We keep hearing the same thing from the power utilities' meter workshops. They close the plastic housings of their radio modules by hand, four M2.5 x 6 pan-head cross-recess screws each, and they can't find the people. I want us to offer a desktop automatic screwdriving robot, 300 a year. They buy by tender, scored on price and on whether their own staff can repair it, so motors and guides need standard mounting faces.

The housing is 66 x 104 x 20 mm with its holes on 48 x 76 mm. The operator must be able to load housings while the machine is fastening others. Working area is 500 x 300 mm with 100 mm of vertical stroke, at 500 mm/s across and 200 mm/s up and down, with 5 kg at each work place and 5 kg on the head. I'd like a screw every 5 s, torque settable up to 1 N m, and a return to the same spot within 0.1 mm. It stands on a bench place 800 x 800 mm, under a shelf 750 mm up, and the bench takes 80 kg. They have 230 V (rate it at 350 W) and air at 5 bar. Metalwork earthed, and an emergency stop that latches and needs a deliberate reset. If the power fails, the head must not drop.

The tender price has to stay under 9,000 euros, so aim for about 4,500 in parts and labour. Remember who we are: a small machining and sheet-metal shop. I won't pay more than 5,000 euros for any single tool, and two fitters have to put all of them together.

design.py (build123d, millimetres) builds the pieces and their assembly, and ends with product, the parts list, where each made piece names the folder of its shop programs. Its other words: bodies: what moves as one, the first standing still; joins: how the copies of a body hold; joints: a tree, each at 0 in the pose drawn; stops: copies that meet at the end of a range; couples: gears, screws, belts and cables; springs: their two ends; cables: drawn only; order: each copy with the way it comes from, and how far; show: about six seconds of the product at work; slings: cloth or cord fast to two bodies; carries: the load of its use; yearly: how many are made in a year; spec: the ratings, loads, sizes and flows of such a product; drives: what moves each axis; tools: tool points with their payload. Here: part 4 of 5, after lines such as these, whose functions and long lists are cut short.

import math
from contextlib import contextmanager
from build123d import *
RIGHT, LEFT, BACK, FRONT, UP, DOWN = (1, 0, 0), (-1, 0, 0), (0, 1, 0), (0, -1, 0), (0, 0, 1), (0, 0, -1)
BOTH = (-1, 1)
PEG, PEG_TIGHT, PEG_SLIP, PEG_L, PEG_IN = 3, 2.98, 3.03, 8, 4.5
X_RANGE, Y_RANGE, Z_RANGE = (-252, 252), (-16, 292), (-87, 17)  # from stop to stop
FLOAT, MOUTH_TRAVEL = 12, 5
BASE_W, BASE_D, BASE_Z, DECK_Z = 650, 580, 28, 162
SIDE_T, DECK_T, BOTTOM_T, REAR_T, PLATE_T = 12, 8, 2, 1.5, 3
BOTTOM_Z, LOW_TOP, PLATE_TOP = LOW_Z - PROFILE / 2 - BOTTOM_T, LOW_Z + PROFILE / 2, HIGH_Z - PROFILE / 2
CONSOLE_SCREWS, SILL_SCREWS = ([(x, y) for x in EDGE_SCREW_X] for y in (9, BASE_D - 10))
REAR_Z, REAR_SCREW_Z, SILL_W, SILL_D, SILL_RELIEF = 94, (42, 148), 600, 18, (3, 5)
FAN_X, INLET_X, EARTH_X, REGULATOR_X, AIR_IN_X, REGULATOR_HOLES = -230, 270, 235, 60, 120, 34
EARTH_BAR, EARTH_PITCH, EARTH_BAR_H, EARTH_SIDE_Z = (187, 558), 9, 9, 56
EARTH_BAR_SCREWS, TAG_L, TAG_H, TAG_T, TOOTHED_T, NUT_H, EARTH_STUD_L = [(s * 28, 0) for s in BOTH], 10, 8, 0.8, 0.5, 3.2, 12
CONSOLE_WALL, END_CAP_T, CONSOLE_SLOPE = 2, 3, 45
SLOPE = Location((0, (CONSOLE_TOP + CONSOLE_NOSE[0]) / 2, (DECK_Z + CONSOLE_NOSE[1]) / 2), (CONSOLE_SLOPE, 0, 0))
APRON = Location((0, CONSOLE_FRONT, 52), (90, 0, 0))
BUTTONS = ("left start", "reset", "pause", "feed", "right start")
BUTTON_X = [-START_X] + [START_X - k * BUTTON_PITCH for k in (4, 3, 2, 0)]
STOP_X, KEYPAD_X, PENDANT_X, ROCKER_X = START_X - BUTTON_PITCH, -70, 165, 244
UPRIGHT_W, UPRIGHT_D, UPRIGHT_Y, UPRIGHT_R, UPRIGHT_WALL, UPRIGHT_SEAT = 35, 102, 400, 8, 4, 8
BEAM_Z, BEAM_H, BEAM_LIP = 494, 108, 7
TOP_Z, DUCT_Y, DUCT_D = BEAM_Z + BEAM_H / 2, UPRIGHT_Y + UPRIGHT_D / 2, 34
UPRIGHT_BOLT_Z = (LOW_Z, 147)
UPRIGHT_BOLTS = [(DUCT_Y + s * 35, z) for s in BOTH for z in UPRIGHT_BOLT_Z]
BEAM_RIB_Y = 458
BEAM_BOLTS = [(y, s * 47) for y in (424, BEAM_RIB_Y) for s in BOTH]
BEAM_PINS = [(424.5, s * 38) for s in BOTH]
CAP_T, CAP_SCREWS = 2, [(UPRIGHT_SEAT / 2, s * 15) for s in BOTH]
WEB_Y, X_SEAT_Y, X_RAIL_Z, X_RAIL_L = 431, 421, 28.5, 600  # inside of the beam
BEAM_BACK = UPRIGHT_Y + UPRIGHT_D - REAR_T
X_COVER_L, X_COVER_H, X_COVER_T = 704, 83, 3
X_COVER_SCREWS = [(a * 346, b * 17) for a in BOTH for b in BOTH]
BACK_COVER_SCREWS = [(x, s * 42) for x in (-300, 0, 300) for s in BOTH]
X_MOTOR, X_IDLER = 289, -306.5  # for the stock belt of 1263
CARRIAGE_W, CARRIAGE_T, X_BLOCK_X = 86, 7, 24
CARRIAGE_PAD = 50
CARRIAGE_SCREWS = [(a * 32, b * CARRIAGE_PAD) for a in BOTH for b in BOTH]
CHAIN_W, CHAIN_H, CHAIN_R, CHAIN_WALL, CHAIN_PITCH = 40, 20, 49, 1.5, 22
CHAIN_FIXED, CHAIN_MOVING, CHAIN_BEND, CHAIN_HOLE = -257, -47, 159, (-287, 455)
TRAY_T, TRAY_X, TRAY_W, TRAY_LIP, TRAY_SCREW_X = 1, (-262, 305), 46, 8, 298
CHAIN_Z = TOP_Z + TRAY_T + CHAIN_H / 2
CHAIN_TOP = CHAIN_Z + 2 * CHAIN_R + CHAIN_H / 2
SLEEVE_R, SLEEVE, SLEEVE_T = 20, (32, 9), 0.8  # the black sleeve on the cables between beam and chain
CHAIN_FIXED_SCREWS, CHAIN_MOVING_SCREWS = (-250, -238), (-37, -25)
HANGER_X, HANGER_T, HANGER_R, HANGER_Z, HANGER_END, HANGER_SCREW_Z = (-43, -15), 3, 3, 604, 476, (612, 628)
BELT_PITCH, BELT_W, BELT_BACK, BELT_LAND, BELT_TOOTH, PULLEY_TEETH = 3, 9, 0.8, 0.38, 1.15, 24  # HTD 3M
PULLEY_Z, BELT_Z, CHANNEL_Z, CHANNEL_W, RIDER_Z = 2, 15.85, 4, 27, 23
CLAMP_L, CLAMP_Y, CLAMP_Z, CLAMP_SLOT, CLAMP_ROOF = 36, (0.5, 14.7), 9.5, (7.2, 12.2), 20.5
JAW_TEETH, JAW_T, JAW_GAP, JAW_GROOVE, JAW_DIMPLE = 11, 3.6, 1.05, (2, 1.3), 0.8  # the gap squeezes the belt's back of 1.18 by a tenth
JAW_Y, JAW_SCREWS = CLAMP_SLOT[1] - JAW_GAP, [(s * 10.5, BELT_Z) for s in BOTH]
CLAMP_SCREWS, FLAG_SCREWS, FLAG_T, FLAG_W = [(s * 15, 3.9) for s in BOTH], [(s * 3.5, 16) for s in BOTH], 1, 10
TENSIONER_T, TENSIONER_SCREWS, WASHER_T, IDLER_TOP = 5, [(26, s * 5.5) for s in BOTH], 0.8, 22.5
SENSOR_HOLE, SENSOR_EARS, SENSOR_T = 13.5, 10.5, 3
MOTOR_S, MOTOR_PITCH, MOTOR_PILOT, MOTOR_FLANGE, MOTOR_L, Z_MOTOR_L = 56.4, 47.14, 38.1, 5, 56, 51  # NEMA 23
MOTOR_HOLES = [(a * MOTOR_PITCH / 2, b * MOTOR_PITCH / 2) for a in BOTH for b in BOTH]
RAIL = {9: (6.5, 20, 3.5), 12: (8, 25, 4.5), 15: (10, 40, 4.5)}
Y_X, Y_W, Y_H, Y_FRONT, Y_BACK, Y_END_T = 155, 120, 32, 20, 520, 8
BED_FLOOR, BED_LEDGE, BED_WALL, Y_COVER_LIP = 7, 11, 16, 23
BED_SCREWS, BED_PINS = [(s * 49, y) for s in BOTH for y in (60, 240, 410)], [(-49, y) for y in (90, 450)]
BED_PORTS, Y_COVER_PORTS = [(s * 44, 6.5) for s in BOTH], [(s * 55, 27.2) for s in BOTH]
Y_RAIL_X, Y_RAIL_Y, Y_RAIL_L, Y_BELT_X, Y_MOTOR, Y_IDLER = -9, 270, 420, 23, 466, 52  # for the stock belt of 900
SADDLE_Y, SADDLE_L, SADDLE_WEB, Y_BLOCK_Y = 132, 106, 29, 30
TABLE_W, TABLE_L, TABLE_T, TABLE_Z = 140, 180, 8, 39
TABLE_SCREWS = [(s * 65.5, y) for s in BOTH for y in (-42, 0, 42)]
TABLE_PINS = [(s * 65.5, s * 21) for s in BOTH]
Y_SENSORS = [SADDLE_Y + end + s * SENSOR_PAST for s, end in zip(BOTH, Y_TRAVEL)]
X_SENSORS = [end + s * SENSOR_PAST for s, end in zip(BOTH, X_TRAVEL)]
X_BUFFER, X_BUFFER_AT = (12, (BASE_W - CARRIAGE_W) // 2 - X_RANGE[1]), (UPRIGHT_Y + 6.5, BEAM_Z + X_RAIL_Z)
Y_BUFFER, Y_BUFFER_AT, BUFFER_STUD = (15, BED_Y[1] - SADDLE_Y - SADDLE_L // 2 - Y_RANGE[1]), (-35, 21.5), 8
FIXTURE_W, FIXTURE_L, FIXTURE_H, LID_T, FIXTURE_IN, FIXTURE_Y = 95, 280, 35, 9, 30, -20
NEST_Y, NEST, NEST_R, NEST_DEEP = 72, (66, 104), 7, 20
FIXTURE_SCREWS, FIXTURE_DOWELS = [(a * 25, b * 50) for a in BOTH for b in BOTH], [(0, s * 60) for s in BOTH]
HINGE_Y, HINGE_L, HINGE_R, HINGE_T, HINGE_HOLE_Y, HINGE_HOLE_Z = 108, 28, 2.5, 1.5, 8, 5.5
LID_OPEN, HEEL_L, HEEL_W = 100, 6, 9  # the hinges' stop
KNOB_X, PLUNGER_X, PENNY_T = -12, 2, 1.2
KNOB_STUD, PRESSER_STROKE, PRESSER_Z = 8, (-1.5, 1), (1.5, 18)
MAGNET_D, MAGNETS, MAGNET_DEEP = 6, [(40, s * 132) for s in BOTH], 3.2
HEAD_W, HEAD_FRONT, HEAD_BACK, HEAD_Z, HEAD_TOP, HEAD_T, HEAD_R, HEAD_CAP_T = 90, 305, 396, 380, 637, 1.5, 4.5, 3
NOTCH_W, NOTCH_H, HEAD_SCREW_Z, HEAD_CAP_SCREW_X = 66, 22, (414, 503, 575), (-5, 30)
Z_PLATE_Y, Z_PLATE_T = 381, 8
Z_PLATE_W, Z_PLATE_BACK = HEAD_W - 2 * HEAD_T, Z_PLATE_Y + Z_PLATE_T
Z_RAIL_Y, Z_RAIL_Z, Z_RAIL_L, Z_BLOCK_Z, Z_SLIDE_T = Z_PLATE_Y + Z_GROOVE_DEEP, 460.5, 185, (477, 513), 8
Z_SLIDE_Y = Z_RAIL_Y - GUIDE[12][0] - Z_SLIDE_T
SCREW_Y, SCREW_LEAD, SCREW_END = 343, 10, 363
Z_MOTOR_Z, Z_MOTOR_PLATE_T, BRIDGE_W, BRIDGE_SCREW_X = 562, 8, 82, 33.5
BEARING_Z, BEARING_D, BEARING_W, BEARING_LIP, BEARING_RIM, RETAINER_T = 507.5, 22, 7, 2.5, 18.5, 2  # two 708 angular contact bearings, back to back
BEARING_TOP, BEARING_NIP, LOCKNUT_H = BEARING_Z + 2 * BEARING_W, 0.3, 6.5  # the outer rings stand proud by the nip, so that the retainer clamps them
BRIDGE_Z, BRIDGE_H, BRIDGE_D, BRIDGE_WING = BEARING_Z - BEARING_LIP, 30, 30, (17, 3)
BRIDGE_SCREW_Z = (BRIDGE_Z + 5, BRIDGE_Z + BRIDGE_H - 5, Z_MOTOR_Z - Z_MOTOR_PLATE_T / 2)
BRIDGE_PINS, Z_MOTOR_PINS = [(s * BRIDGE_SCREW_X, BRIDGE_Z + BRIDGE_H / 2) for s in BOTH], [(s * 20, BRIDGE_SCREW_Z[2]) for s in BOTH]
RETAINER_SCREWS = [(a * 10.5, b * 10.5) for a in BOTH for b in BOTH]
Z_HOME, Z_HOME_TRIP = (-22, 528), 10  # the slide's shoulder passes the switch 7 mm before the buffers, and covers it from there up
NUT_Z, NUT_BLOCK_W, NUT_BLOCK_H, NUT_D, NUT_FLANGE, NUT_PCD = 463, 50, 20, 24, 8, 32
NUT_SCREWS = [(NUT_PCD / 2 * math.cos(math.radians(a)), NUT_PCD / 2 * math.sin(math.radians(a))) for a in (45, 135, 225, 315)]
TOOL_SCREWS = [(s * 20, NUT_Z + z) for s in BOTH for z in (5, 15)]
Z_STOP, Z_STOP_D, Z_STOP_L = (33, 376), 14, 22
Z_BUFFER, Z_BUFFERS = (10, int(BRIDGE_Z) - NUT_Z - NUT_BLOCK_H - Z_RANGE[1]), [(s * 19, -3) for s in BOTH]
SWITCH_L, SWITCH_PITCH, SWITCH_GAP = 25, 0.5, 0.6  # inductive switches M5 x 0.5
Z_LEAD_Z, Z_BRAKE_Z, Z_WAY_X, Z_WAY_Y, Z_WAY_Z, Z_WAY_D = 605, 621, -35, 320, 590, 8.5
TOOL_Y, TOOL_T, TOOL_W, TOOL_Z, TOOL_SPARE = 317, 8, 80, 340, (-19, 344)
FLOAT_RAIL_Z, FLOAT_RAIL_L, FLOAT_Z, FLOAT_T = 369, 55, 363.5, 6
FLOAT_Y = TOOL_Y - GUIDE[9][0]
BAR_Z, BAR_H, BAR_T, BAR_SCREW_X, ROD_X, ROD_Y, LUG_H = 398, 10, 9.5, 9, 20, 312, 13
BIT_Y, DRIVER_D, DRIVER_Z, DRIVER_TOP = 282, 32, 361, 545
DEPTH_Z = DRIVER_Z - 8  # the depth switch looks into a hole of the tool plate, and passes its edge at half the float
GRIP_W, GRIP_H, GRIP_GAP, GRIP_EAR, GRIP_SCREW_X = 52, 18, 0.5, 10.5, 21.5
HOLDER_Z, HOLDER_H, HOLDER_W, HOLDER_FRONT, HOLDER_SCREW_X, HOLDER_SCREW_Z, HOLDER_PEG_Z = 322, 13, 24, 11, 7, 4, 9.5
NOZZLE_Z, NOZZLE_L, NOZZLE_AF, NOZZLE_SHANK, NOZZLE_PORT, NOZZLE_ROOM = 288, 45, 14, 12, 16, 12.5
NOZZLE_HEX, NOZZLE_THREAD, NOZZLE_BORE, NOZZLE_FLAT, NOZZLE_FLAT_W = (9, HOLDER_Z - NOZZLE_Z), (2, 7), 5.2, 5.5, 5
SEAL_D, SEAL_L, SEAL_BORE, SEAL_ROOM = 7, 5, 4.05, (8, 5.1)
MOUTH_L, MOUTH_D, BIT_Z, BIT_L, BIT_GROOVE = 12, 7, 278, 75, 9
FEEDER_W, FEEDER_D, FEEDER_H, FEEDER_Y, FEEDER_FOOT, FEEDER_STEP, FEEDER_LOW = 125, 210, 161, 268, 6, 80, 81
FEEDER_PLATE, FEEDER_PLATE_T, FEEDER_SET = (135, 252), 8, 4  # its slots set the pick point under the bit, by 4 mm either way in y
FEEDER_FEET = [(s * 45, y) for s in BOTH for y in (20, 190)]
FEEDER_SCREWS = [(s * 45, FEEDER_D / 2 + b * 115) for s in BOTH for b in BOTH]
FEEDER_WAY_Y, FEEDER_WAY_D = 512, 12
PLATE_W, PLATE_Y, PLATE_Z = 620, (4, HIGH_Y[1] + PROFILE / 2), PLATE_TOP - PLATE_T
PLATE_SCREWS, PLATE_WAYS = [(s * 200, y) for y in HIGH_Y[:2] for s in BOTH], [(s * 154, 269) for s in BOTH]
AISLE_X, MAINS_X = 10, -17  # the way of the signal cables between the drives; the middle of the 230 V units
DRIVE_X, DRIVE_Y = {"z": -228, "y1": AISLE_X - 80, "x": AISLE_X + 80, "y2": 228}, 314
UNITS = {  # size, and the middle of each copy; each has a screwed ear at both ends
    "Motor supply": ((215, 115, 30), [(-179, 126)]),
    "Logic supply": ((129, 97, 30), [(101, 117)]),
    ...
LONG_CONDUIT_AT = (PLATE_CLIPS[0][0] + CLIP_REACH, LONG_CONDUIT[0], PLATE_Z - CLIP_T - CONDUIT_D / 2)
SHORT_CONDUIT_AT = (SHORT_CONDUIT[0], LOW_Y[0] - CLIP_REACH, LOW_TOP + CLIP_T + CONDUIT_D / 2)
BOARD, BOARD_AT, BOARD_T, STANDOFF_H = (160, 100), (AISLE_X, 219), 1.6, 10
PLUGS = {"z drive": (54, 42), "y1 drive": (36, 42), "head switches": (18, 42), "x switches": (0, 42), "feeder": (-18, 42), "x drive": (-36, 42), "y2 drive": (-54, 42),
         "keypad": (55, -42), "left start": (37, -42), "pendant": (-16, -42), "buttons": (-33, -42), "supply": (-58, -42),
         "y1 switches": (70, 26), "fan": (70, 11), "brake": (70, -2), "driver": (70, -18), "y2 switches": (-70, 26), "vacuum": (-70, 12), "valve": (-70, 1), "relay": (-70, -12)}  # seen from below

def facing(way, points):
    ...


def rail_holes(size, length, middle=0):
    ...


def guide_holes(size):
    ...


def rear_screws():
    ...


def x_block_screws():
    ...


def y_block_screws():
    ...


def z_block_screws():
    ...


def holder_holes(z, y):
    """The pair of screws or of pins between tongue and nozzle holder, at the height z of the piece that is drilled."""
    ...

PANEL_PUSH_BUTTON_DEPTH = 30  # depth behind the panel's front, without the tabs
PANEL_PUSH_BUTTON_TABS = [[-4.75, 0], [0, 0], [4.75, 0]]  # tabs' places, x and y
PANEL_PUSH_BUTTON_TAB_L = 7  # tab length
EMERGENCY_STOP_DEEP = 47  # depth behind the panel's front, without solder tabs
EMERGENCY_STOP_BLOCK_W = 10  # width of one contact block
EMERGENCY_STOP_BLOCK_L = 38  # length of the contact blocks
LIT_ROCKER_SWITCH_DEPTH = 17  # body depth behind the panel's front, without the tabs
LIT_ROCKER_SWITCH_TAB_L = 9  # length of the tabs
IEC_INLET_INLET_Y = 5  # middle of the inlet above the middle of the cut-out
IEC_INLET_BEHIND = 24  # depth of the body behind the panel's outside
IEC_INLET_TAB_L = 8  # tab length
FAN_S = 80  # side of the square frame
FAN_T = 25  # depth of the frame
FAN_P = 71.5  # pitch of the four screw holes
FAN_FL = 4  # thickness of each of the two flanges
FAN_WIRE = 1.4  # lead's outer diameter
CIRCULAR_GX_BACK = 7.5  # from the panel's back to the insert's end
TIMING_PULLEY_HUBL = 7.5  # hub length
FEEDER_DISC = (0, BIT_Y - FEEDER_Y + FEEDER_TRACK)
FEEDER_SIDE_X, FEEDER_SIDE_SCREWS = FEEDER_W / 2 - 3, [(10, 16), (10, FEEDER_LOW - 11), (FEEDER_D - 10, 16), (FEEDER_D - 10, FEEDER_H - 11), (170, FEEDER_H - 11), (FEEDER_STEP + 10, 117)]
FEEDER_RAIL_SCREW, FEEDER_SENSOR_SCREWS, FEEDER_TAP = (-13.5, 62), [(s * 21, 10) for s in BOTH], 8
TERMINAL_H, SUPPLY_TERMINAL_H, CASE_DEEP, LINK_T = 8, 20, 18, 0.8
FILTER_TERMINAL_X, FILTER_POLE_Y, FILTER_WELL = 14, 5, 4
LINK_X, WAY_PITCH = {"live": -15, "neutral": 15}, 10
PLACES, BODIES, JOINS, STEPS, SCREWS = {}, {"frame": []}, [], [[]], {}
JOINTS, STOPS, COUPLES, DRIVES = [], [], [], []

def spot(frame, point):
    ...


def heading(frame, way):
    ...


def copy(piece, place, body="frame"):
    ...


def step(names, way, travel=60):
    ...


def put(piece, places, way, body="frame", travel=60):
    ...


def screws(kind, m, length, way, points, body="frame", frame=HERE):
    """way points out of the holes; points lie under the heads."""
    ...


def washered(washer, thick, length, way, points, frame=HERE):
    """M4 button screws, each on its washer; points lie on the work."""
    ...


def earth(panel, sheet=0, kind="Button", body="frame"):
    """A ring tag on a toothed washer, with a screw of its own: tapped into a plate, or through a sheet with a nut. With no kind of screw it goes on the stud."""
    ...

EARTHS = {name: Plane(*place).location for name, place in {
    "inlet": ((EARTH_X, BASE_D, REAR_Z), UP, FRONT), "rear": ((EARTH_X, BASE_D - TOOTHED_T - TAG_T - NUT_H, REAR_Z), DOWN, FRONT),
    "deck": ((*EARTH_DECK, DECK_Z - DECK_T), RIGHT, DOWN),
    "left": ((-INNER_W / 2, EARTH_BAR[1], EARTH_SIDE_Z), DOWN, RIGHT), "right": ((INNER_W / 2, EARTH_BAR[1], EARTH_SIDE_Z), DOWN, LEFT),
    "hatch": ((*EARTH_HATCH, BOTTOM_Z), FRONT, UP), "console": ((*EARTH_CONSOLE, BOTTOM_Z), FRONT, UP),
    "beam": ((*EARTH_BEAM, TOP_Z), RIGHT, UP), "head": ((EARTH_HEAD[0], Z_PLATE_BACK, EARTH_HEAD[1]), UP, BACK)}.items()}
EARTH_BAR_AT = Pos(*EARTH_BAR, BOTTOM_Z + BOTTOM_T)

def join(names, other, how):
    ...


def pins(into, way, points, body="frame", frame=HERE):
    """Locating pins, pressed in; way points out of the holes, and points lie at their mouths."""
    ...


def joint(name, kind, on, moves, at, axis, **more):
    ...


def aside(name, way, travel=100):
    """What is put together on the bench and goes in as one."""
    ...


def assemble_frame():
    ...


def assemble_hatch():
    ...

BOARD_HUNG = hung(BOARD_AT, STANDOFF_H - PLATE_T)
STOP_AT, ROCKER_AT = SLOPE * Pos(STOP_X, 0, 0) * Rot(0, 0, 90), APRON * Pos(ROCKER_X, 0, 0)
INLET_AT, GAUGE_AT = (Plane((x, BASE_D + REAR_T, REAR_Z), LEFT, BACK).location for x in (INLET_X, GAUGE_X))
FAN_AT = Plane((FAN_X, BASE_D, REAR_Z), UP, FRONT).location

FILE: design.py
def assemble_rear():
    outside = BASE_D + REAR_T
    fan = [(FAN_X + a * FAN_P / 2, REAR_Z + b * FAN_P / 2) for a in BOTH for b in BOTH]
    ears = [(REGULATOR_X + s * REGULATOR_HOLES, REAR_Z + 20) for s in BOTH]
    with aside("rear", BACK):
        put("Rear panel", Pos(0, BASE_D, REAR_Z), BACK)
        join(put("Clinch nut", facing(FRONT, [(x, BASE_D, z) for x, z in ears]), FRONT), "Rear panel-1", "press")
        join(put("Earth stud", facing(FRONT, [(EARTH_X, outside, REAR_Z)]), BACK), "Rear panel-1", "press")
        join(put("Iec appliance inlet", INLET_AT, BACK) + put("Vacuum switch", GAUGE_AT, BACK), "Rear panel-1", "snap")
        put("Grommet", facing(BACK, [(AIR_IN_X, BASE_D, REAR_Z)]), BACK)
        step([copy("Axial fan frame", FAN_AT), copy("Axial fan rotor", FAN_AT, "fan"), copy("Axial fan leads", FAN_AT)], FRONT)
        joint("fan", "hinge", "frame", "fan", spot(FAN_AT, (0, 0, FAN_T / 2)), FRONT)
        screws("Button", 4, 12, BACK, [(x, outside, z) for x, z in fan])
        for x, z in fan:
            STEPS[-1].append({"put": [copy("Lock nut", *facing(FRONT, [(x, BASE_D - FAN_FL, z)]))], "path": [[0, -8, 0], [math.copysign(30, x - FAN_X), 0, 0]]})
        earth("inlet", REAR_T, None)
        earth("rear", REAR_T, None)
        put("Filter regulator", Pos(REGULATOR_X, outside, REAR_Z), BACK)
        screws("Button", 4, 8, BACK, [(x, outside + 2, z) for x, z in ears])
    screws("Button", 4, 10, BACK, [(x, outside, z) for x, z in rear_screws()])
    washered("Toothed washer", TOOTHED_T, 8, DOWN, [(x, y, BOTTOM_Z - REAR_T) for x, y in SILL_SCREWS])


SOCKETS = {}  # of each belt axis: motor, encoder and the two switches


def belt_drive(axis, rider, frame, motor, idler, switches, belt_name):
    """frame lies under the middle of the carriage, on the motor's face."""
    out, behind, toward = heading(frame, UP), heading(frame, DOWN), math.copysign(1, motor)
    per_mm = 360 / (PULLEY_TEETH * BELT_PITCH)
    meshed = lambda u: frame * Pos(u, 0, 0) * Rot(0, 0, u * per_mm)
    put("Limit switch", [frame * Pos(u, 0, 0) for u in switches], behind, travel=100)
    screws("Button", 3, 6, DOWN, [(u, s * SENSOR_EARS, -SENSOR_T) for u in switches for s in BOTH], frame=frame)
    with aside(axis + " motor", behind):
        case = frame * Pos(motor, 0, 0) * Rot(0, 0, 90 + 90 * toward)
        SOCKETS[axis] = [spot(case, (MOTOR_S / 2 + 5, 0, z - MOTOR_L)) for z in (8, -6.5)] + [spot(frame, (u, 0, -SENSOR_T - 4)) for u in switches]
        stator, rotor, _ = step([copy("Motor", case), copy("Motor rotor", meshed(motor), axis + " rotor"), copy("Motor encoder", case)], behind)
        pulley, = put("Timing pulley", meshed(motor) * Pos(0, 0, PULLEY_Z), out, axis + " rotor")
        for way, top in ((RIGHT, (7.5, 0)), (BACK, (0, 8))):  # one on the shaft's flat, one on its round
            screws("Set", 4, 4, way, [(*top, PULLEY_Z + TIMING_PULLEY_HUBL / 2)], axis + " rotor", meshed(motor))
    screws("Cap", 4, 10, DOWN, [(motor + u, v, -MOTOR_FLANGE) for u, v in MOTOR_HOLES], frame=frame)
    foot = frame * Pos(idler, 0, CHANNEL_Z) * Rot(0, 0, 90 - 90 * toward)
    with aside(axis + " tensioner", out):
        put("Tensioner", foot, out)
        screws("Countersunk", 5, 25, DOWN, [(0, 0, 0)], frame=foot)
        wheel, _ = step([copy("Idler wheel", meshed(idler), axis + " idler"), copy("Idler bearings", meshed(idler))], out)
        put("Idler nut", frame * Pos(idler, 0, IDLER_TOP), out)
    washered("Washer", WASHER_T, 10, UP, [(u, v, TENSIONER_T) for u, v in TENSIONER_SCREWS], foot)
    with aside(axis + " clamp", out):
        put("Belt clamp", frame, out, rider)
        jaw, = put("Belt jaw", frame * Pos(0, JAW_Y, BELT_Z), behind, rider, 20)
        screws("Set", 3, 6, FRONT, [(u, JAW_Y - JAW_T + JAW_DIMPLE - 6, z) for u, z in JAW_SCREWS], rider, frame)
        put("Flag", frame * Pos(0, CLAMP_Y[0], 0), heading(frame, FRONT), rider)
        screws("Button", 3, 6, FRONT, [(u, CLAMP_Y[0] - FLAG_T, z) for u, z in FLAG_SCREWS], rider, frame)
    STEPS[-1].append({"put": [loop := copy(belt_name, frame)], "in_place": "wound"})
    joint(axis + " rotor", "hinge", "frame", axis + " rotor", spot(frame, (motor, 0, 0)), out)
    joint(axis + " idler", "hinge", "frame", axis + " idler", spot(frame, (idler, 0, BELT_Z)), out)
    COUPLES.append({"follows": axis + " rotor", "drive": axis, "ratio": -toward * per_mm, "between": [pulley, jaw], "belt": loop})
    COUPLES.append({"follows": axis + " idler", "drive": axis + " rotor", "between": [wheel, pulley], "belt": loop})
    DRIVES.append({"joint": axis, "by": [stator, rotor], "rated": 52, "peak": 100, "speed": 500})  # half, and nearly all, of 1.2 N m on the pulley


Y_UNITS = {"y1": -1, "y2": 1}
Y_FRAME = {axis: Location((s * Y_X + Y_BELT_X, SADDLE_Y, DECK_Z), (0, 0, -90)) for axis, s in Y_UNITS.items()}
X_FRAME = Location((0, WEB_Y, BEAM_Z), (90, 0, 0))
TABLE_TOP = DECK_Z + TABLE_Z + TABLE_T


def assemble_y_unit(axis, side):
    at, table = Pos(side * Y_X, 0, DECK_Z), axis + " table"
    on_rail = lambda y: at * Location((Y_RAIL_X, y, BED_FLOOR), (0, 0, 90))
    saddle = at * Pos(0, SADDLE_Y, 0)
    joint(axis, "slide", "frame", table, spot(saddle, (Y_RAIL_X, 0, RIDER_Z)), BACK, range=list(Y_RANGE))
    with aside(axis + " unit", UP):
        put("Y bed", at, UP)
        put("Y rail", on_rail(Y_RAIL_Y), UP)
        screws("Cap", 3, 12, UP, [(u, 0, RAIL[15][0] - RAIL[15][2]) for u in rail_holes(15, Y_RAIL_L)], frame=on_rail(Y_RAIL_Y))
        put("Guide block 15", [on_rail(SADDLE_Y + s * Y_BLOCK_Y) for s in BOTH], FRONT, table, 180)
        belt_drive(axis, table, Y_FRAME[axis], SADDLE_Y - Y_MOTOR, SADDLE_Y - Y_IDLER, [SADDLE_Y - y for y in Y_SENSORS], "Y belt")
        with aside(axis + " saddle", UP):
            pins(*put("Saddle", saddle, UP, table), UP, [(x, y, TABLE_Z) for x, y in TABLE_PINS], table, saddle)
        screws("Cap", 3, 6, UP, [(x, y, SADDLE_WEB - 3.2) for x, y in y_block_screws()], table, saddle)
        screws("Cap", 3, 8, UP, [(Y_BELT_X + v, u, SADDLE_WEB - 3.2) for u, v in CLAMP_SCREWS], table, saddle)
        for s in BOTH:
            put("Y buffer", facing((0, s, 0), [spot(saddle, (Y_BUFFER_AT[0], s * SADDLE_L / 2, Y_BUFFER_AT[1]))]), (0, s, 0), table, 30)
    screws("Cap", 5, 18, UP, [(x, y, BED_LEDGE) for x, y in BED_SCREWS], frame=at)
    ends = [at * Pos(0, Y_FRONT, 0), at * Location((0, Y_BACK, 0), (0, 0, 180))]
    for end in ends:
        put("Y end plate", end, UP)
        screws("Cap", 4, 12, FRONT, [(x, 4, z) for x, z in BED_PORTS], frame=end)
    put("Y cover", at, UP)
    for end in ends:
        screws("Cap", 4, 12, FRONT, [(x, 4, z) for x, z in Y_COVER_PORTS], frame=end)
    plate, = put("Table", saddle * Pos(0, 0, TABLE_Z), UP, table)
    screws("Cap", 3, 10, UP, [(x, y, TABLE_Z + TABLE_T - 4) for x, y in TABLE_SCREWS], table, saddle)
    return plate


def assemble_fixture(axis, side, plate):
    table, lid = axis + " table", axis + " lid"
    at = Location((side * (Y_X - FIXTURE_IN), SADDLE_Y + FIXTURE_Y, TABLE_TOP), (0, 0, 90 + 90 * side))
    top, floor, face = at * Pos(0, 0, FIXTURE_H), FIXTURE_H - NEST_DEEP, -FIXTURE_W / 2
    join(put("Dowel", [at * Pos(x, y, -7.5) for x, y in FIXTURE_DOWELS], UP, table), plate, "press")
    body, = put("Fixture body", at, UP, table)
    screws("Cap", 5, 16, UP, [(x, y, floor - 6.5) for x, y in FIXTURE_SCREWS], table, at)
    join(put("Magnet", [top * Pos(x, y, -MAGNET_DEEP) for x, y in MAGNETS], UP, table), body, "glue")
    join(put("Workpiece", [at * Pos(0, s * NEST_Y, floor) for s in BOTH], UP, table), body, "rests")
    joint(lid, "hinge", table, lid, spot(top, (face - HINGE_R, 0, 0)), heading(at, FRONT), range=[0, LID_OPEN], holds_by="hand")  # two pairs of magnets hold it shut, and its weight holds it open
    with aside(lid, UP):
        cover, = put("Fixture lid", top, UP, lid)
        join(put("Magnet", [top * Location((x, y, MAGNET_DEEP), (180, 0, 0)) for x, y in MAGNETS], DOWN, lid), cover, "glue")
        put("Knob washer", [top * Pos(KNOB_X, s * NEST_Y, LID_T) for s in BOTH], UP, lid)
        put("Lid knob", [top * Pos(KNOB_X, s * NEST_Y, LID_T + PENNY_T) for s in BOTH], UP, lid)
        for s, nest in zip(BOTH, "ab"):
            presser, name = top * Pos(PLUNGER_X, s * NEST_Y, 0), f"{axis} presser {nest}"
            step([copy("Presser pin", presser, lid), copy("Presser tip", presser, name)], UP)
            joint(name, "slide", lid, name, spot(presser, (0, 0, LID_T)), UP, range=list(PRESSER_STROKE), after={lid: LID_OPEN})
        put("Presser nut", [top * Pos(PLUNGER_X, s * NEST_Y, LID_T) for s in BOTH], UP, lid)
    for s in BOTH:
        pin = top * Pos(face - HINGE_R, s * HINGE_Y, 0)
        leaves = step([copy("Hinge fixed leaf", pin, table), copy("Hinge lid leaf", pin, lid)], heading(at, LEFT))
    STOPS.append({"joint": lid, "at": LID_OPEN, "between": leaves[::-1]})
    for s, carrier in zip(BOTH, (table, lid)):
        screws("Button", 3, 8, LEFT, [(face - HINGE_T, a * HINGE_Y + b * HINGE_HOLE_Y, s * HINGE_HOLE_Z) for a in BOTH for b in BOTH], carrier, top)

def assemble_upright(s, hand):
    join(put("Dowel", facing((s, 0, 0), [(s * (BASE_W / 2 - 8), DUCT_Y, z) for z in UPRIGHT_BOLT_Z]), (s, 0, 0)), hand + " side plate-1", "press")
    put(hand + " upright", Pos(s * BASE_W / 2, DUCT_Y, 0), (s, 0, 0))
    screws("Cap", 8, 20, (s, 0, 0), [(s * (BASE_W / 2 + UPRIGHT_SEAT), y, z) for y, z in UPRIGHT_BOLTS])


def bolt_beam(s):
    screws("Cap", 5, 18, (s, 0, 0), [(s * (BASE_W / 2 + UPRIGHT_SEAT), y, BEAM_Z + z) for y, z in BEAM_BOLTS])


def assemble_gantry():
    """The beam's pins go into the left upright; the right upright then goes onto the pins of beam and side plate."""
    on_rail = lambda x, s: Location((x, X_SEAT_Y, BEAM_Z + s * X_RAIL_Z), (90, 0, 0))
    joint("x", "slide", "frame", "carriage", (0, WEB_Y - RIDER_Z, BEAM_Z), RIGHT, range=list(X_RANGE))
    assemble_upright(-1, "Left")
    with aside("x unit", RIGHT):
        put("Beam", Pos(0, 0, BEAM_Z), UP)
        for s in BOTH:
            pins("Beam-1", (s, 0, 0), [(s * BASE_W / 2, y, BEAM_Z + z) for y, z in BEAM_PINS])
        join(put("Duct grommet", Pos(*CHAIN_HOLE, TOP_Z), UP), "Beam-1", "press")
        for s in BOTH:
            put("X rail", on_rail(0, s), FRONT)
            screws("Cap", 3, 10, UP, [(u, 0, RAIL[12][0] - RAIL[12][2]) for u in rail_holes(12, X_RAIL_L)], frame=on_rail(0, s))
        put("Guide block 12", [on_rail(a * X_BLOCK_X, b) for a in BOTH for b in BOTH], RIGHT, "carriage", 400)
        belt_drive("x", "carriage", X_FRAME, X_MOTOR, X_IDLER, X_SENSORS, "X belt")
        put("X carriage", Pos(0, 0, BEAM_Z), FRONT, "carriage")
        screws("Cap", 3, 6, UP, [(x, z, RIDER_Z + CARRIAGE_T - 4) for x, z in x_block_screws()], "carriage", X_FRAME)
        screws("Cap", 3, 8, UP, [(x, z, RIDER_Z + CARRIAGE_T - 4) for x, z in CLAMP_SCREWS], "carriage", X_FRAME)
        join(put("Dowel", facing(FRONT, [(s * 18, Z_PLATE_BACK + 8, BEAM_Z + s * CARRIAGE_PAD) for s in BOTH]), FRONT, "carriage"), "X carriage-1", "press")
    bolt_beam(-1)
    assemble_upright(1, "Right")
    bolt_beam(1)
    for s in BOTH:
        STEPS[-1].append({"put": [copy("X buffer", *facing((-s, 0, 0), [(s * BASE_W / 2, *X_BUFFER_AT)]))], "path": [[-s * (BUFFER_STUD + 2), 0, 0], [0, -40, 0]]})
        top = Location((s * BASE_W / 2, DUCT_Y, TOP_Z), (0, 0, 90 - 90 * s))
        put("Upright cap", top, UP)
        screws("Button", 3, 8, UP, [(x, y, CAP_T) for x, y in CAP_SCREWS], frame=top)
    sleeve = copy("Duct grommet", *facing(RIGHT, [(-BASE_W / 2, DUCT_Y, BEAM_Z)]))
    STEPS[-1].append({"put": [sleeve], "path": [[15, 0, 0], [0, 90, 0]]})
    join([sleeve], "Left upright-1", "press")
    put("Beam cover", Pos(0, UPRIGHT_Y, BEAM_Z), FRONT)
    screws("Button", 3, 6, FRONT, [(x, UPRIGHT_Y - X_COVER_T, BEAM_Z + z) for x, z in X_COVER_SCREWS])


Z_MOTOR_AT = Plane((0, SCREW_Y, Z_MOTOR_Z), BACK, DOWN).location
Z_SOCKET_Y = SCREW_Y + MOTOR_S / 2 + 5
HOME_AT = Plane((Z_HOME[0], Z_SLIDE_Y - SWITCH_GAP, Z_HOME[1]), RIGHT, FRONT).location
DEPTH_AT = Plane((ROD_X, TOOL_Y - SWITCH_GAP, DEPTH_Z), RIGHT, FRONT).location


def upright_at(y, z):
    return Plane((0, y, z), UP, FRONT).location


def assemble_z_unit():
    axis = lambda z: Pos(0, SCREW_Y, z)
    joint("z", "slide", "carriage", "z slide", (0, Z_SLIDE_Y + Z_SLIDE_T, sum(Z_BLOCK_Z) / 2), UP, range=list(Z_RANGE), after={"x": X_RANGE[1]})
    joint("z rotor", "hinge", "carriage", "z rotor", (0, SCREW_Y, BEARING_Z), UP)
    with aside("z unit", FRONT):
        put("Z back plate", Pos(0, Z_PLATE_Y, 0), FRONT, "carriage")
        pins("Z back plate-1", FRONT, [(x, Z_PLATE_Y, z) for x, z in BRIDGE_PINS + Z_MOTOR_PINS], "carriage")
        put("Z rail", upright_at(Z_RAIL_Y, Z_RAIL_Z), FRONT, "carriage")
        screws("Cap", 3, 10, UP, [(u, 0, RAIL[12][0] - RAIL[12][2]) for u in rail_holes(12, Z_RAIL_L)], "carriage", upright_at(Z_RAIL_Y, Z_RAIL_Z))
        put("Guide block 12", [upright_at(Z_RAIL_Y, z) for z in Z_BLOCK_Z], DOWN, "z slide", 180)
        put("Z slide", Pos(0, Z_SLIDE_Y, 0), FRONT, "z slide")
        screws("Cap", 3, 6, FRONT, [(x, Z_SLIDE_Y + Z_SLIDE_T - 3, z) for x, z in z_block_screws()], "z slide")
        put("Stop sleeve", facing(FRONT, [(Z_STOP[0], Z_PLATE_Y, Z_STOP[1])]), FRONT, "carriage")
        screws("Cap", 8, 30, FRONT, [(Z_STOP[0], Z_PLATE_Y - Z_STOP_L, Z_STOP[1])], "carriage")  # class 12.9
        with aside("ball screw", FRONT):
            step([copy("Ball screw", axis(BEARING_Z), "z rotor"), copy("Ball nut", axis(NUT_Z), "z slide")], UP)
            put("Nut block", axis(NUT_Z), UP, "z slide", 80)
            screws("Cap", 4, 16, DOWN, [(x, y, -NUT_FLANGE) for x, y in NUT_SCREWS], "z slide", axis(NUT_Z))
            with aside("fixed bearing", UP):
                put("Bearing block", axis(BEARING_Z), UP, "carriage")
                for z in (BEARING_Z, BEARING_Z + BEARING_W):
                    step([copy("Bearing outer ring", axis(z), "carriage"), copy("Bearing inner ring", axis(z), "z rotor")], UP)
                put("Bearing retainer", axis(BEARING_TOP), UP, "carriage")
                screws("Button", 3, 8, UP, [(x, y, RETAINER_T) for x, y in RETAINER_SCREWS], "carriage", axis(BEARING_TOP))
                put("Z buffer", facing(DOWN, [(x, SCREW_Y + y, BRIDGE_Z) for x, y in Z_BUFFERS]), DOWN, "carriage")
                put("Inductive switch", HOME_AT, FRONT, "carriage")
                put("Switch nut", HOME_AT * Pos(0, 0, Z_SLIDE_Y - SWITCH_GAP - SCREW_Y - BRIDGE_WING[1]), FRONT, "carriage")
            put("Bearing locknut", axis(BEARING_TOP), UP, "z rotor")
            put("Coupling", axis(BEARING_TOP + LOCKNUT_H + 0.3), UP, "z rotor")
        put("Z motor plate", axis(Z_MOTOR_Z), FRONT, "carriage", 80)
        screws("Cap", 4, 12, BACK, [(s * BRIDGE_SCREW_X, Z_PLATE_BACK - 4.4, z) for s in BOTH for z in BRIDGE_SCREW_Z], "carriage")
        join(put("Lead grommet", facing(BACK, [(Z_WAY_X, Z_PLATE_BACK, Z_WAY_Z)]), BACK, "carriage"), "Z back plate-1", "press")
        join(put("Lead grommet", Pos(Z_WAY_X, Z_WAY_Y, Z_MOTOR_Z), UP, "carriage", 110), "Z motor plate-1", "press")
        step([copy("Z motor", Z_MOTOR_AT, "carriage"), copy("Z motor rotor", Z_MOTOR_AT, "z rotor"), copy("Z brake", Z_MOTOR_AT, "carriage")], UP, 110)
        screws("Cap", 4, 12, UP, [(x, y, MOTOR_FLANGE) for x, y in MOTOR_HOLES], "carriage", axis(Z_MOTOR_Z))
        join(["Ball screw-1", "Z motor rotor-1"], "Coupling-1", "clamp")
        assemble_tool_plate()
        screws("Cap", 4, 50, FRONT, [(x, TOOL_Y, z) for x, z in TOOL_SCREWS], "z slide")  # tightened with the slide at the top, where the screw centres the nut
    screws("Cap", 4, 12, FRONT, [(x, Z_PLATE_Y + 4.4, BEAM_Z + z) for x, z in CARRIAGE_SCREWS], "carriage")
    COUPLES.append({"follows": "z rotor", "drive": "z", "ratio": -360 / SCREW_LEAD, "between": ["Ball screw-1", "Ball nut-1"], "unit": True})
    DRIVES.append({"joint": "z", "by": ["Z motor-1", "Z motor rotor-1"], "rated": 180, "peak": 400, "speed": 200, "brake": True})  # a third of 1 N m, at speed, on a 10 mm lead


def assemble_tool_plate():
    driver, rod = Pos(0, BIT_Y, DRIVER_Z), Pos(-ROD_X, ROD_Y, DRIVER_Z)
    joint("float", "slide", "z slide", "float", (0, FLOAT_Y, FLOAT_Z), UP, range=[0, FLOAT])
    with aside("tool plate", FRONT):
        put("Tool plate", Pos(0, TOOL_Y, 0), FRONT, "z slide")
        put("Float rail", upright_at(TOOL_Y, FLOAT_RAIL_Z), FRONT, "z slide")
        screws("Cap", 3, 10, UP, [(u, 0, RAIL[9][0] - RAIL[9][2]) for u in rail_holes(9, FLOAT_RAIL_L)], "z slide", upright_at(TOOL_Y, FLOAT_RAIL_Z))
        put("Guide block 9", upright_at(TOOL_Y, FLOAT_Z), DOWN, "float")
        put("Float slide", driver, FRONT, "float")
        screws("Cap", 3, 6, FRONT, [(x, FLOAT_Y - 3.5, FLOAT_Z + z) for z, x in guide_holes(9)], "float")
        put("Inductive switch", DEPTH_AT, FRONT, "float")
        put("Switch nut", DEPTH_AT * Pos(0, 0, TOOL_Y - SWITCH_GAP - FLOAT_Y + FLOAT_T), FRONT, "float")
        put("Guide rod", rod, UP, "float", 150)
        put("Float spring", rod, UP, "z slide", 150)
        with aside("spring bar", UP, 130):
            bar, = put("Spring bar", Pos(0, TOOL_Y, BAR_Z), UP, "z slide")
            post, = put("Stop post", facing(DOWN, [(ROD_X, ROD_Y, BAR_Z)]), DOWN, "z slide")
        screws("Cap", 4, 16, BACK, [(s * BAR_SCREW_X, TOOL_Y + TOOL_T, BAR_Z + BAR_H / 2) for s in BOTH], "z slide")
        nut, = put("Lock nut", Pos(-ROD_X, ROD_Y, BAR_Z + BAR_H), UP, "float", 100)
        STOPS.extend([{"joint": "float", "at": 0, "between": [nut, bar]}, {"joint": "float", "at": FLOAT, "between": ["Float slide-1", post]}])
        with aside("nozzle holder", FRONT):
            holder, = put("Nozzle holder", on_bit(HOLDER_Z), FRONT, "float")
            join(put("Holder pin", facing(BACK, holder_holes(HOLDER_Z + HOLDER_PEG_Z, FLOAT_Y - FLOAT_T - PEG_IN)), BACK, "float", 20), holder, "press")
        screws("Cap", 3, 12, BACK, holder_holes(HOLDER_Z + HOLDER_SCREW_Z, FLOAT_Y), "float")
        assemble_nozzle()


ELBOWS = [Plane((s * NOZZLE_AF / 2, BIT_Y, NOZZLE_Z + NOZZLE_PORT), UP, (s, 0, 0)).location for s in BOTH]
TIE_Z = 485


def on_bit(z):
    return Pos(0, BIT_Y, z)


def assemble_nozzle():
    """It comes off for a change of bit; its shoulder and its flat bring it back to the same place."""
    with aside("nozzle", DOWN, 70):
        put("Nozzle body", on_bit(NOZZLE_Z) * Rot(0, 0, 90), DOWN, "float")
        put("Seal bush", on_bit(NOZZLE_Z + NOZZLE_L - SEAL_ROOM[1]), UP, "float", 20)
        put("Mouthpiece spring", on_bit(NOZZLE_Z + 2), DOWN, "float")
        put("Mouthpiece", on_bit(NOZZLE_Z), DOWN, "mouthpiece")
        put("Nozzle nut", on_bit(NOZZLE_Z), DOWN, "float")
        for port in ELBOWS:
            stud, body, _ = step([copy("Push-in elbow " + piece, port, "float") for piece in ("stud", "body", "collar")], heading(port, UP))
            join([body], stud, "press")  # it swivels on the stud, and its seal's friction keeps it where it is turned
    screws("Set", 4, 6, FRONT, [(0, BIT_Y - NOZZLE_FLAT - 6, HOLDER_Z + HOLDER_SCREW_Z)], "float")


def assemble_head():
    for piece, z, unit in (("Motor plug", Z_LEAD_Z, "Z motor-1"), ("Brake plug", Z_BRAKE_Z, "Z brake-1")):
        join(put(piece, Pos(0, Z_SOCKET_Y, z), BACK, "carriage", 30), unit, "press")
    earth("beam")
    earth("head", body="carriage")
    put("Chain tray", Pos(0, BEAM_RIB_Y + TRAY_W / 2, TOP_Z), UP)
    put("Cable chain", Pos(CHAIN_BEND, BEAM_RIB_Y, CHAIN_Z + CHAIN_R), UP, travel=150)
    screws("Button", 4, 10, UP, [(x, BEAM_RIB_Y, TOP_Z + TRAY_T + CHAIN_WALL) for x in CHAIN_FIXED_SCREWS])
    screws("Button", 4, 8, UP, [(TRAY_SCREW_X, BEAM_RIB_Y, TOP_Z + TRAY_T)])
    STEPS[-1].append({"put": [copy("Cable sleeve", Pos(*CHAIN_HOLE, CHAIN_Z))], "in_place": "threaded"})
    put("Chain hanger", Pos(0, Z_PLATE_BACK, CHAIN_TOP + HANGER_T), UP, "carriage", 80)
    screws("Button", 4, 10, BACK, [(sum(HANGER_X) / 2, Z_PLATE_BACK + HANGER_T, z) for z in HANGER_SCREW_Z], "carriage")
    screws("Button", 4, 10, UP, [(x, BEAM_RIB_Y, CHAIN_TOP + HANGER_T) for x in CHAIN_MOVING_SCREWS], "carriage")
    put("Lock nut", facing(DOWN, [(x, BEAM_RIB_Y, CHAIN_TOP - CHAIN_WALL) for x in CHAIN_MOVING_SCREWS]), DOWN, "carriage", 30)
    put("Head cover", Pos(0, HEAD_FRONT, HEAD_Z), FRONT, "carriage", 150)
    for s in BOTH:
        screws("Button", 3, 6, (s, 0, 0), [(s * HEAD_W / 2, Z_PLATE_Y + Z_PLATE_T / 2, z) for z in HEAD_SCREW_Z], "carriage")
    put("Head cap", Pos(0, HEAD_FRONT, HEAD_TOP), UP, "carriage")
    screws("Button", 3, 8, UP, [(x, Z_PLATE_Y + Z_PLATE_T / 2, HEAD_TOP + HEAD_CAP_T) for x in HEAD_CAP_SCREW_X], "carriage")
    put("Beam back cover", Pos(0, BEAM_BACK, BEAM_Z), BACK)
    screws("Button", 3, 6, BACK, [(x, BEAM_BACK + REAR_T, BEAM_Z + z) for x, z in BACK_COVER_SCREWS])
    step([copy("Driver body", on_bit(DRIVER_Z), "float"), copy("Driver torque ring", on_bit(DRIVER_Z), "float"), copy("Driver plug", on_bit(DRIVER_TOP), "float"),
          copy("Driver spindle", on_bit(DRIVER_Z), "spindle"), copy("Bit", on_bit(BIT_Z), "spindle")], UP, 400)
    join(put("Clamp cap", on_bit(DRIVER_Z), FRONT, "float"), "Driver body-1", "clamp")
    screws("Cap", 4, 20, FRONT, [(s * GRIP_SCREW_X, -GRIP_EAR, GRIP_H / 2) for s in BOTH], "float", on_bit(DRIVER_Z))
    STEPS[-1].append({"put": [copy("Cable tie", on_bit(TIE_Z), "float")], "in_place": "tied"})
    join(["Cable tie-1"], "Driver body-1", "tie")
    joint("spindle", "hinge", "float", "spindle", (0, BIT_Y, DRIVER_Z), DOWN)
    joint("mouthpiece", "slide", "float", "mouthpiece", (0, BIT_Y, NOZZLE_Z), UP, range=[0, MOUTH_TRAVEL])
    STOPS.extend({"joint": "mouthpiece", "at": at, "between": ["Mouthpiece-1", other]} for at, other in ((0, "Nozzle nut-1"), (MOUTH_TRAVEL, "Nozzle body-1")))
    DRIVES.append({"joint": "spindle", "by": ["Driver body-1", "Driver spindle-1"], "rated": 0.4, "peak": 1.2, "speed": 6000})  # 50 W through the gear at 1000 rpm; the clutch's highest setting


FEEDER_AT = Pos(0, FEEDER_Y, DECK_Z + FEEDER_PLATE_T)


def assemble_feeder():
    with aside("feeder", UP):
        step([copy("Feeder " + piece, FEEDER_AT) for piece in ("housing", "lid", "rail", "sensor")] + [copy("Feeder separator", FEEDER_AT, "separator")]
             + [copy("Feeder side", FEEDER_AT * Pos(s * (FEEDER_W / 2 - 1.5), 0, 0)) for s in BOTH], UP)
        joint("separator", "hinge", "frame", "separator", spot(FEEDER_AT, (*FEEDER_DISC, FEEDER_LOW)), UP)
        for s in BOTH:
            screws("Button", 3, 8, (s, 0, 0), [(s * FEEDER_W / 2, y, z) for y, z in FEEDER_SIDE_SCREWS], frame=FEEDER_AT)
        for points, high, length in ((FEEDER_SENSOR_SCREWS, 4, 8), ([FEEDER_RAIL_SCREW], 16, 20)):
            screws("Button", 3, length, UP, [(x, y, FEEDER_LOW + high) for x, y in points], frame=FEEDER_AT)
        put("Feeder plate", Pos(0, FEEDER_Y, DECK_Z), DOWN)
        screws("Countersunk", 4, 16, DOWN, [(x, FEEDER_Y + y, DECK_Z) for x, y in FEEDER_FEET])
    put("Feeder washer", [FEEDER_AT * Pos(x, y) for x, y in FEEDER_SCREWS], UP, travel=20)
    screws("Cap", 5, 16, UP, [(x, y, 1) for x, y in FEEDER_SCREWS], frame=FEEDER_AT)


assemble_frame()
for y_axis, y_side in Y_UNITS.items():
    assemble_fixture(y_axis, y_side, assemble_y_unit(y_axis, y_side))
assemble_feeder()
assemble_gantry()
assemble_z_unit()
assemble_head()
assemble_rear()
assemble_hatch()

# Cables and air tubes

CABLES, BEND, LOOP_X = [], 4, -82
BLACK, GREY, RED, BROWN, BLUE, EARTH, AIR, VACUUM = (colour + " plastic" for colour in ("black", "light grey", "red", "brown", "blue", "#9ac41c", "#3c8fe0", "white"))


def cable(d, finish, *way):
    """way: the corners, and a body's name wherever the carrier changes. A corner is rounded to BEND diameters, or to its fourth number."""
    body, corners = "frame", []
    for item in way:
        if isinstance(item, str):
            body = item
        else:
            corners.append((body, Vector(*item[:3]), item[3] if len(item) > 3 else BEND * d))
    legs = [b[1] - a[1] for a, b in zip(corners, corners[1:])]
    halves = [math.radians(u.get_angle(v)) / 2 for u, v in zip(legs, legs[1:])]
    wanted = [0, *[corner[2] * math.tan(half) for corner, half in zip(corners[1:], halves)], 0]
    fits = [min(1, (leg.length - 0.5) / (a + b + 0.01)) for leg, a, b in zip(legs, wanted, wanted[1:])]
    through = [(*corners[0][:2], legs[0])]
    for k, half in enumerate(halves):
        (body, at, _), u, v = corners[k + 1], legs[k].normalized(), legs[k + 1].normalized()
        if (cut := wanted[k + 1] * min(fits[k:k + 2])) > 0.3:
            through += [(body, at - u * cut, u), (body, at + (v - u).normalized() * cut * math.tan(half / 2), u + v), (body, at + v * cut, v)]
    through.append((*corners[-1][:2], legs[-1]))
    CABLES.append({"d": d, "finish": finish, "through": [[body, [round(c, 2) for c in at], [round(c, 4) for c in way.normalized()]] for body, at, way in through]})


def terminal(name, x, y=0, k=0):
    (_, _, high), middles = UNITS[name]
    return middles[k][0] + x, middles[k][1] + y, PLATE_Z - high - TERMINAL_H


def link(pole, way):
    x, y, z = terminal("Terminal strip", LINK_X[pole] + WAY_PITCH * way)
    return x, y, z - LINK_T - 1


def supply_terminal(name, y):
    """Both supplies have their terminals toward the strip: 230 V in front, the output behind."""
    (long, _, _), (middle,) = UNITS[name]
    return middle[0] + math.copysign(long / 2 - 8.5, MAINS_X - middle[0]), middle[1] + y, PLATE_Z - SUPPLY_TERMINAL_H


def plug(name, pin=0):
    x, y = PLUGS[name]
    return spot(BOARD_HUNG, (x - pin * (abs(y) > 40), y + pin * (abs(y) < 40), BOARD_T))


def drive_plug(axis, x):
    return DRIVE_X[axis] + x, DRIVE_Y + UNITS["Stepper drive"][0][1] / 2 + TERMINAL_H, PLATE_Z - 19


def leave(start, level, *via):
    """Straight out of a terminal, and on at that level."""
    return [start, *[(x, y, level) for x, y in (start[:2], *via)]]


def enter(end, level, *via):
    return leave(end, level, *via[::-1])[::-1]


def hop(d, finish, start, end, level, *via):
    cable(d, finish, *leave(start, level, *via), *enter(end, level))


def wire_earth(pin):
    """One wire to each tag and to each way of the two bars."""
    tags = {panel: spot(at, (TAG_L, 0, TOOTHED_T + TAG_H)) for panel, at in EARTHS.items()}
    ways = {name: spot(EARTH_BAR_AT, (k * EARTH_PITCH, 0, EARTH_BAR_H)) for k, name in enumerate(("left", "deck", "plate", "rear", "right"), -2)}
    ways.update({name: terminal("Plate earth bar", k * WAY_PITCH) for k, name in enumerate(("Motor supply", "console", "hatch", "feed", "Logic supply"), -2)})
    x = tags["inlet"][0]
    cable(2.5, EARTH, pin, (pin[0], 530, pin[2]), (x + 3, 530, pin[2]), tags["inlet"])
    cable(2.5, EARTH, *leave(ways["rear"], tags["rear"][2], (x, 540)), tags["rear"])
    cable(2.5, EARTH, ways["deck"], tags["deck"])
    for s, side in zip(BOTH, ("left", "right")):
        cable(2.5, EARTH, *leave(ways[side], EARTH_SIDE_Z), (ways[side][0] + s * 70, *tags[side][1:]), tags[side])
    hop(2.5, EARTH, ways["plate"], ways["feed"], LOW_TOP + 2, (x, 490), (303, 410), (303, 140), (20, 140))
    hop(2.5, EARTH, ways["Motor supply"], supply_terminal("Motor supply", -12), 84, (-52, 135))
    hop(2.5, EARTH, ways["Logic supply"], supply_terminal("Logic supply", -12), 84, (18, 135))
    hop(2.5, EARTH, ways["console"], tags["console"], LOW_TOP + 2)
    hop(2.5, EARTH, ways["hatch"], tags["hatch"], 48, (-200, 152), (-200, tags["hatch"][1]))  # its loop lets the hatch be laid aside


def wire_mains():
    """Both long runs lie in conduits. At inlet and rocker the cores have locking, fully insulated receptacles."""
    tip = -IEC_INLET_BEHIND - IEC_INLET_TAB_L
    (long_x, _, high), (_, short_y, low) = LONG_CONDUIT_AT, SHORT_CONDUIT_AT
    for s, pole, finish in zip(BOTH, ("neutral", "live"), (BLUE, BROWN)):
        (x, _, z), lane, front = (pin := spot(INLET_AT, (-7 * s, IEC_INLET_INLET_Y - 2, tip))), long_x + 1.5 * s, 12 - 2 * s
        on, off = (spot(ROCKER_AT, (u, 5.5 * s, -LIT_ROCKER_SWITCH_DEPTH - LIT_ROCKER_SWITCH_TAB_L)) for u in (10, 0))
        line, load = (terminal("Mains filter", u * FILTER_TERMINAL_X, s * FILTER_POLE_Y) for u in (1, -1))
        cable(2.5, finish, pin, (x, 535, z), (lane, 505, high), (lane, front, high), (lane, front, low), (on[0], front, on[2]), on)
        cable(2.5, finish, off, (off[0], 0, off[2]), (off[0] - 2 * s, 20, low), *enter(line, low, (off[0] - 2 * s, short_y - 1.5 * s), (4 - 2 * s, short_y - 1.5 * s), (-3 - 7 * s, 95)))
        hop(2.5, finish, load, link(pole, 0), 75, *[(MAINS_X - 30, 102)] * (s > 0))
        hop(2.5, finish, link(pole, -1), supply_terminal("Motor supply", -25.5 - 4.5 * s), 83 + 2 * s)
        hop(2.5, finish, link(pole, 1), supply_terminal("Logic supply", -25.5 + 4.5 * s), 84.5 - 2.5 * s, *[(MAINS_X + 5, 94)] * (s > 0))
    wire_earth(spot(INLET_AT, (0, IEC_INLET_INLET_Y + 2, tip)))


def wire_power():
    ways = {name: terminal("Distribution block", (k - 2.5) * WAY_PITCH) for k, name in enumerate(("z", "driver", "feed", "y2", "x", "y1"))}
    hop(4, RED, supply_terminal("Motor supply", 30), terminal("Contactor", 14, -16), 52)
    hop(4, RED, terminal("Contactor", 14, 16), ways["feed"], 52)
    hop(4, RED, ways["driver"], terminal("Driver power unit", 30, 20), 56)
    for k, (axis, level) in enumerate(zip(DRIVE_X, (61, 61, 56, 51))):
        hop(4, RED, ways[axis], terminal("Stepper drive", 24, -28, k), level)
        hop(4, GREY, plug(axis + " drive"), terminal("Stepper drive", -24, -28, k), 66)
    hop(4, RED, supply_terminal("Logic supply", 24), plug("supply"), 85)
    hop(3, GREY, plug("relay"), terminal("Safety relay", -28, 26), 78)
    hop(3, GREY, terminal("Safety relay", 28, 26), terminal("Contactor", -18, -16), 56, (230, 168), (-125, 168))  # its coil, and its mirror contact
    hop(3, GREY, plug("driver"), terminal("Driver power unit", 30, -20), 64, (-88, 180), (-170, 180))


def wire_controls():
    end = spot(GAUGE_AT, (-8, 0, -CASE_DEEP - TERMINAL_H))
    cable(4, GREY, end, (end[0], 525, REAR_Z), *enter(start := plug("vacuum"), 92, (end[0], 490), (AISLE_X + 24, 440), (AISLE_X + 24, start[1])))
    for s, finish in zip(BOTH, (RED, BLACK)):
        hop(1.6, finish, plug("valve", s), terminal("Vacuum valve", -22, 2 * s), 78)
        end, lane = spot(FAN_AT, (s * FAN_WIRE / 2, -FAN_S / 2 - 12, FAN_WIRE / 2)), AISLE_X - 10 - s
        cable(FAN_WIRE, finish, end, (-168, *end[1:]), *enter(pin := plug("fan", 2 * s), 98 + 0.8 * s, (-168, 506), (lane, 506), (lane, pin[1])))
    socket = spot(FEEDER_AT, (0, FEEDER_D + 8, 30))
    cable(4, BLACK, socket, (0, FEEDER_WAY_Y, socket[2]), *enter(start := plug("feeder"), 98, (0, FEEDER_WAY_Y), (start[0], 400)))
    for (axis, s), (x, y) in zip(Y_UNITS.items(), PLATE_WAYS):
        motor, encoder, front, rear = SOCKETS[axis]
        for d, socket, u, bend in ((5, motor, -25, 408), (4, encoder, 0, 418)):
            end = drive_plug(axis, u)
            cable(d, BLACK, end, (end[0], 378, end[2]), (socket[0], bend, socket[2]), socket)
        near, far = plug(axis + " switches", 2), plug(axis + " switches", -2)
        cable(3, GREY, *leave(front, 140, (x, y)), *enter(near, 98, (x, y), (near[0], y)))
        cable(3, GREY, *leave(rear, 140, (AISLE_X + 6 * s, rear[1])), *enter(far, 94 + 3 * (s > 0), (AISLE_X + 6 * s, rear[1]), (AISLE_X + 6 * s, far[1])))


def wire_console():
    def behind(x, depth, level):
        """Out of the console, and down over the short conduit."""
        at = spot(SLOPE, (x, 0, -depth))
        return [at, (x, at[1] + at[2] - 100, 100), (x, 30, 100), (x, 70, level)]

    tabs, pins = PANEL_PUSH_BUTTON_DEPTH + PANEL_PUSH_BUTTON_TAB_L, iter(range(6))
    for name, x in zip(BUTTONS, BUTTON_X):
        for s, finish in zip(BOTH, (GREY, BLACK)):
            if name == "left start":
                end, level, via = plug(name, s), 79 - s, [(-110, 170)]
            elif name == "reset":
                end, level, via = terminal("Safety relay", 4 * s - 34, -26), 69 - s, []
            else:
                end, level, via = plug("buttons", 2 * (pin := next(pins)) - 5), 72 + 1.7 * pin, [(110, 130)]
            cable(1.6, finish, *behind(x + s * PANEL_PUSH_BUTTON_TABS[2][0], tabs, level), *enter(end, level, *via))
    cable(4, GREY, *behind(KEYPAD_X - 38, CASE_DEEP, 85), *enter(end := plug("keypad"), 85, (KEYPAD_X - 38, end[1])))
    cups = spot(APRON, (PENDANT_X, 0, -CONSOLE_WALL - CIRCULAR_GX_BACK))
    cable(4, GREY, cups, (PENDANT_X, -10, cups[2]), (PENDANT_X, 25, 85), (PENDANT_X, 160, 85), *enter(plug("pendant"), 90, (120, 195), (40, 200)))
    for k, (a, b) in enumerate(((-1, 1), (1, 1), (-1, -1), (1, -1))):  # both channels of the stop button, out and back
        start, bend = (spot(STOP_AT, (a * EMERGENCY_STOP_BLOCK_W / 2, b * (EMERGENCY_STOP_BLOCK_L / 2 + v), 8 - EMERGENCY_STOP_DEEP)) for v in (-6, 12 - 2 * a * b))
        cable(2, RED, start, bend, (bend[0], 30, bend[2]), *enter(terminal("Safety relay", 12 * k - 16, -26), 83, (bend[0], 86)))


def up_the_duct(x, y, layer=0):
    """From x behind the drives through the left side plate, up the upright's middle cell, and into the beam. y and layer place it in the bundle."""
    y, z, cell = DUCT_Y + y, REAR_Z + layer, layer - BASE_W / 2 - 24
    start = [(x, y, z)] if x < -170 else [(x, y, z - 14), (-190, y, z - 14), (-250, y, z)]  # under the Y1 motor
    return [*start, (cell, y, z), (cell, y - 1.5, BEAM_Z - layer)]


def from_board(name, pin, y, layer=0):
    start = plug(name, pin)
    return [*leave(start, REAR_Z + layer - 14), *up_the_duct(start[0], y, layer)]


def from_below(x, y, joins):
    """A late comer passes under the bundle, and rises into its place."""
    return [(x, DUCT_Y + y, REAR_Z - 21), (joins + 30, DUCT_Y + y, REAR_Z - 21), *up_the_duct(joins, y)]


def wire_x_axis():
    motor, encoder, *switches = SOCKETS["x"]
    layer = 6.5
    for d, socket, x, y in ((5, motor, -20, 1), (4, encoder, 0, 6)):
        start = drive_plug("x", x)
        cable(d, BLACK, start, (start[0], 385, start[2]), *up_the_duct(start[0], y, layer), (-280, DUCT_Y + y, BEAM_Z - layer), (-200, socket[1], BEAM_Z - 28), (130, socket[1], BEAM_Z - 28), (210, socket[1], BEAM_Z), socket)
    for socket, y, pin in zip(switches, (-7, -3.5), (-2, 2)):
        cable(3, GREY, *from_board("x switches", pin, y, layer), (-300, DUCT_Y + y, BEAM_Z - layer), (socket[0], DUCT_Y, BEAM_Z), socket)


def through_chain(y):
    y, top = CHAIN_HOLE[1] + y, CHAIN_Z + 2 * CHAIN_R
    return [(CHAIN_HOLE[0], y, BEAM_Z), (CHAIN_HOLE[0], y, CHAIN_Z, SLEEVE_R), (CHAIN_BEND + CHAIN_R, y, CHAIN_Z, CHAIN_R), (CHAIN_BEND + CHAIN_R, y, top, CHAIN_R), "carriage", (LOOP_X + 10, y, top, 24)]
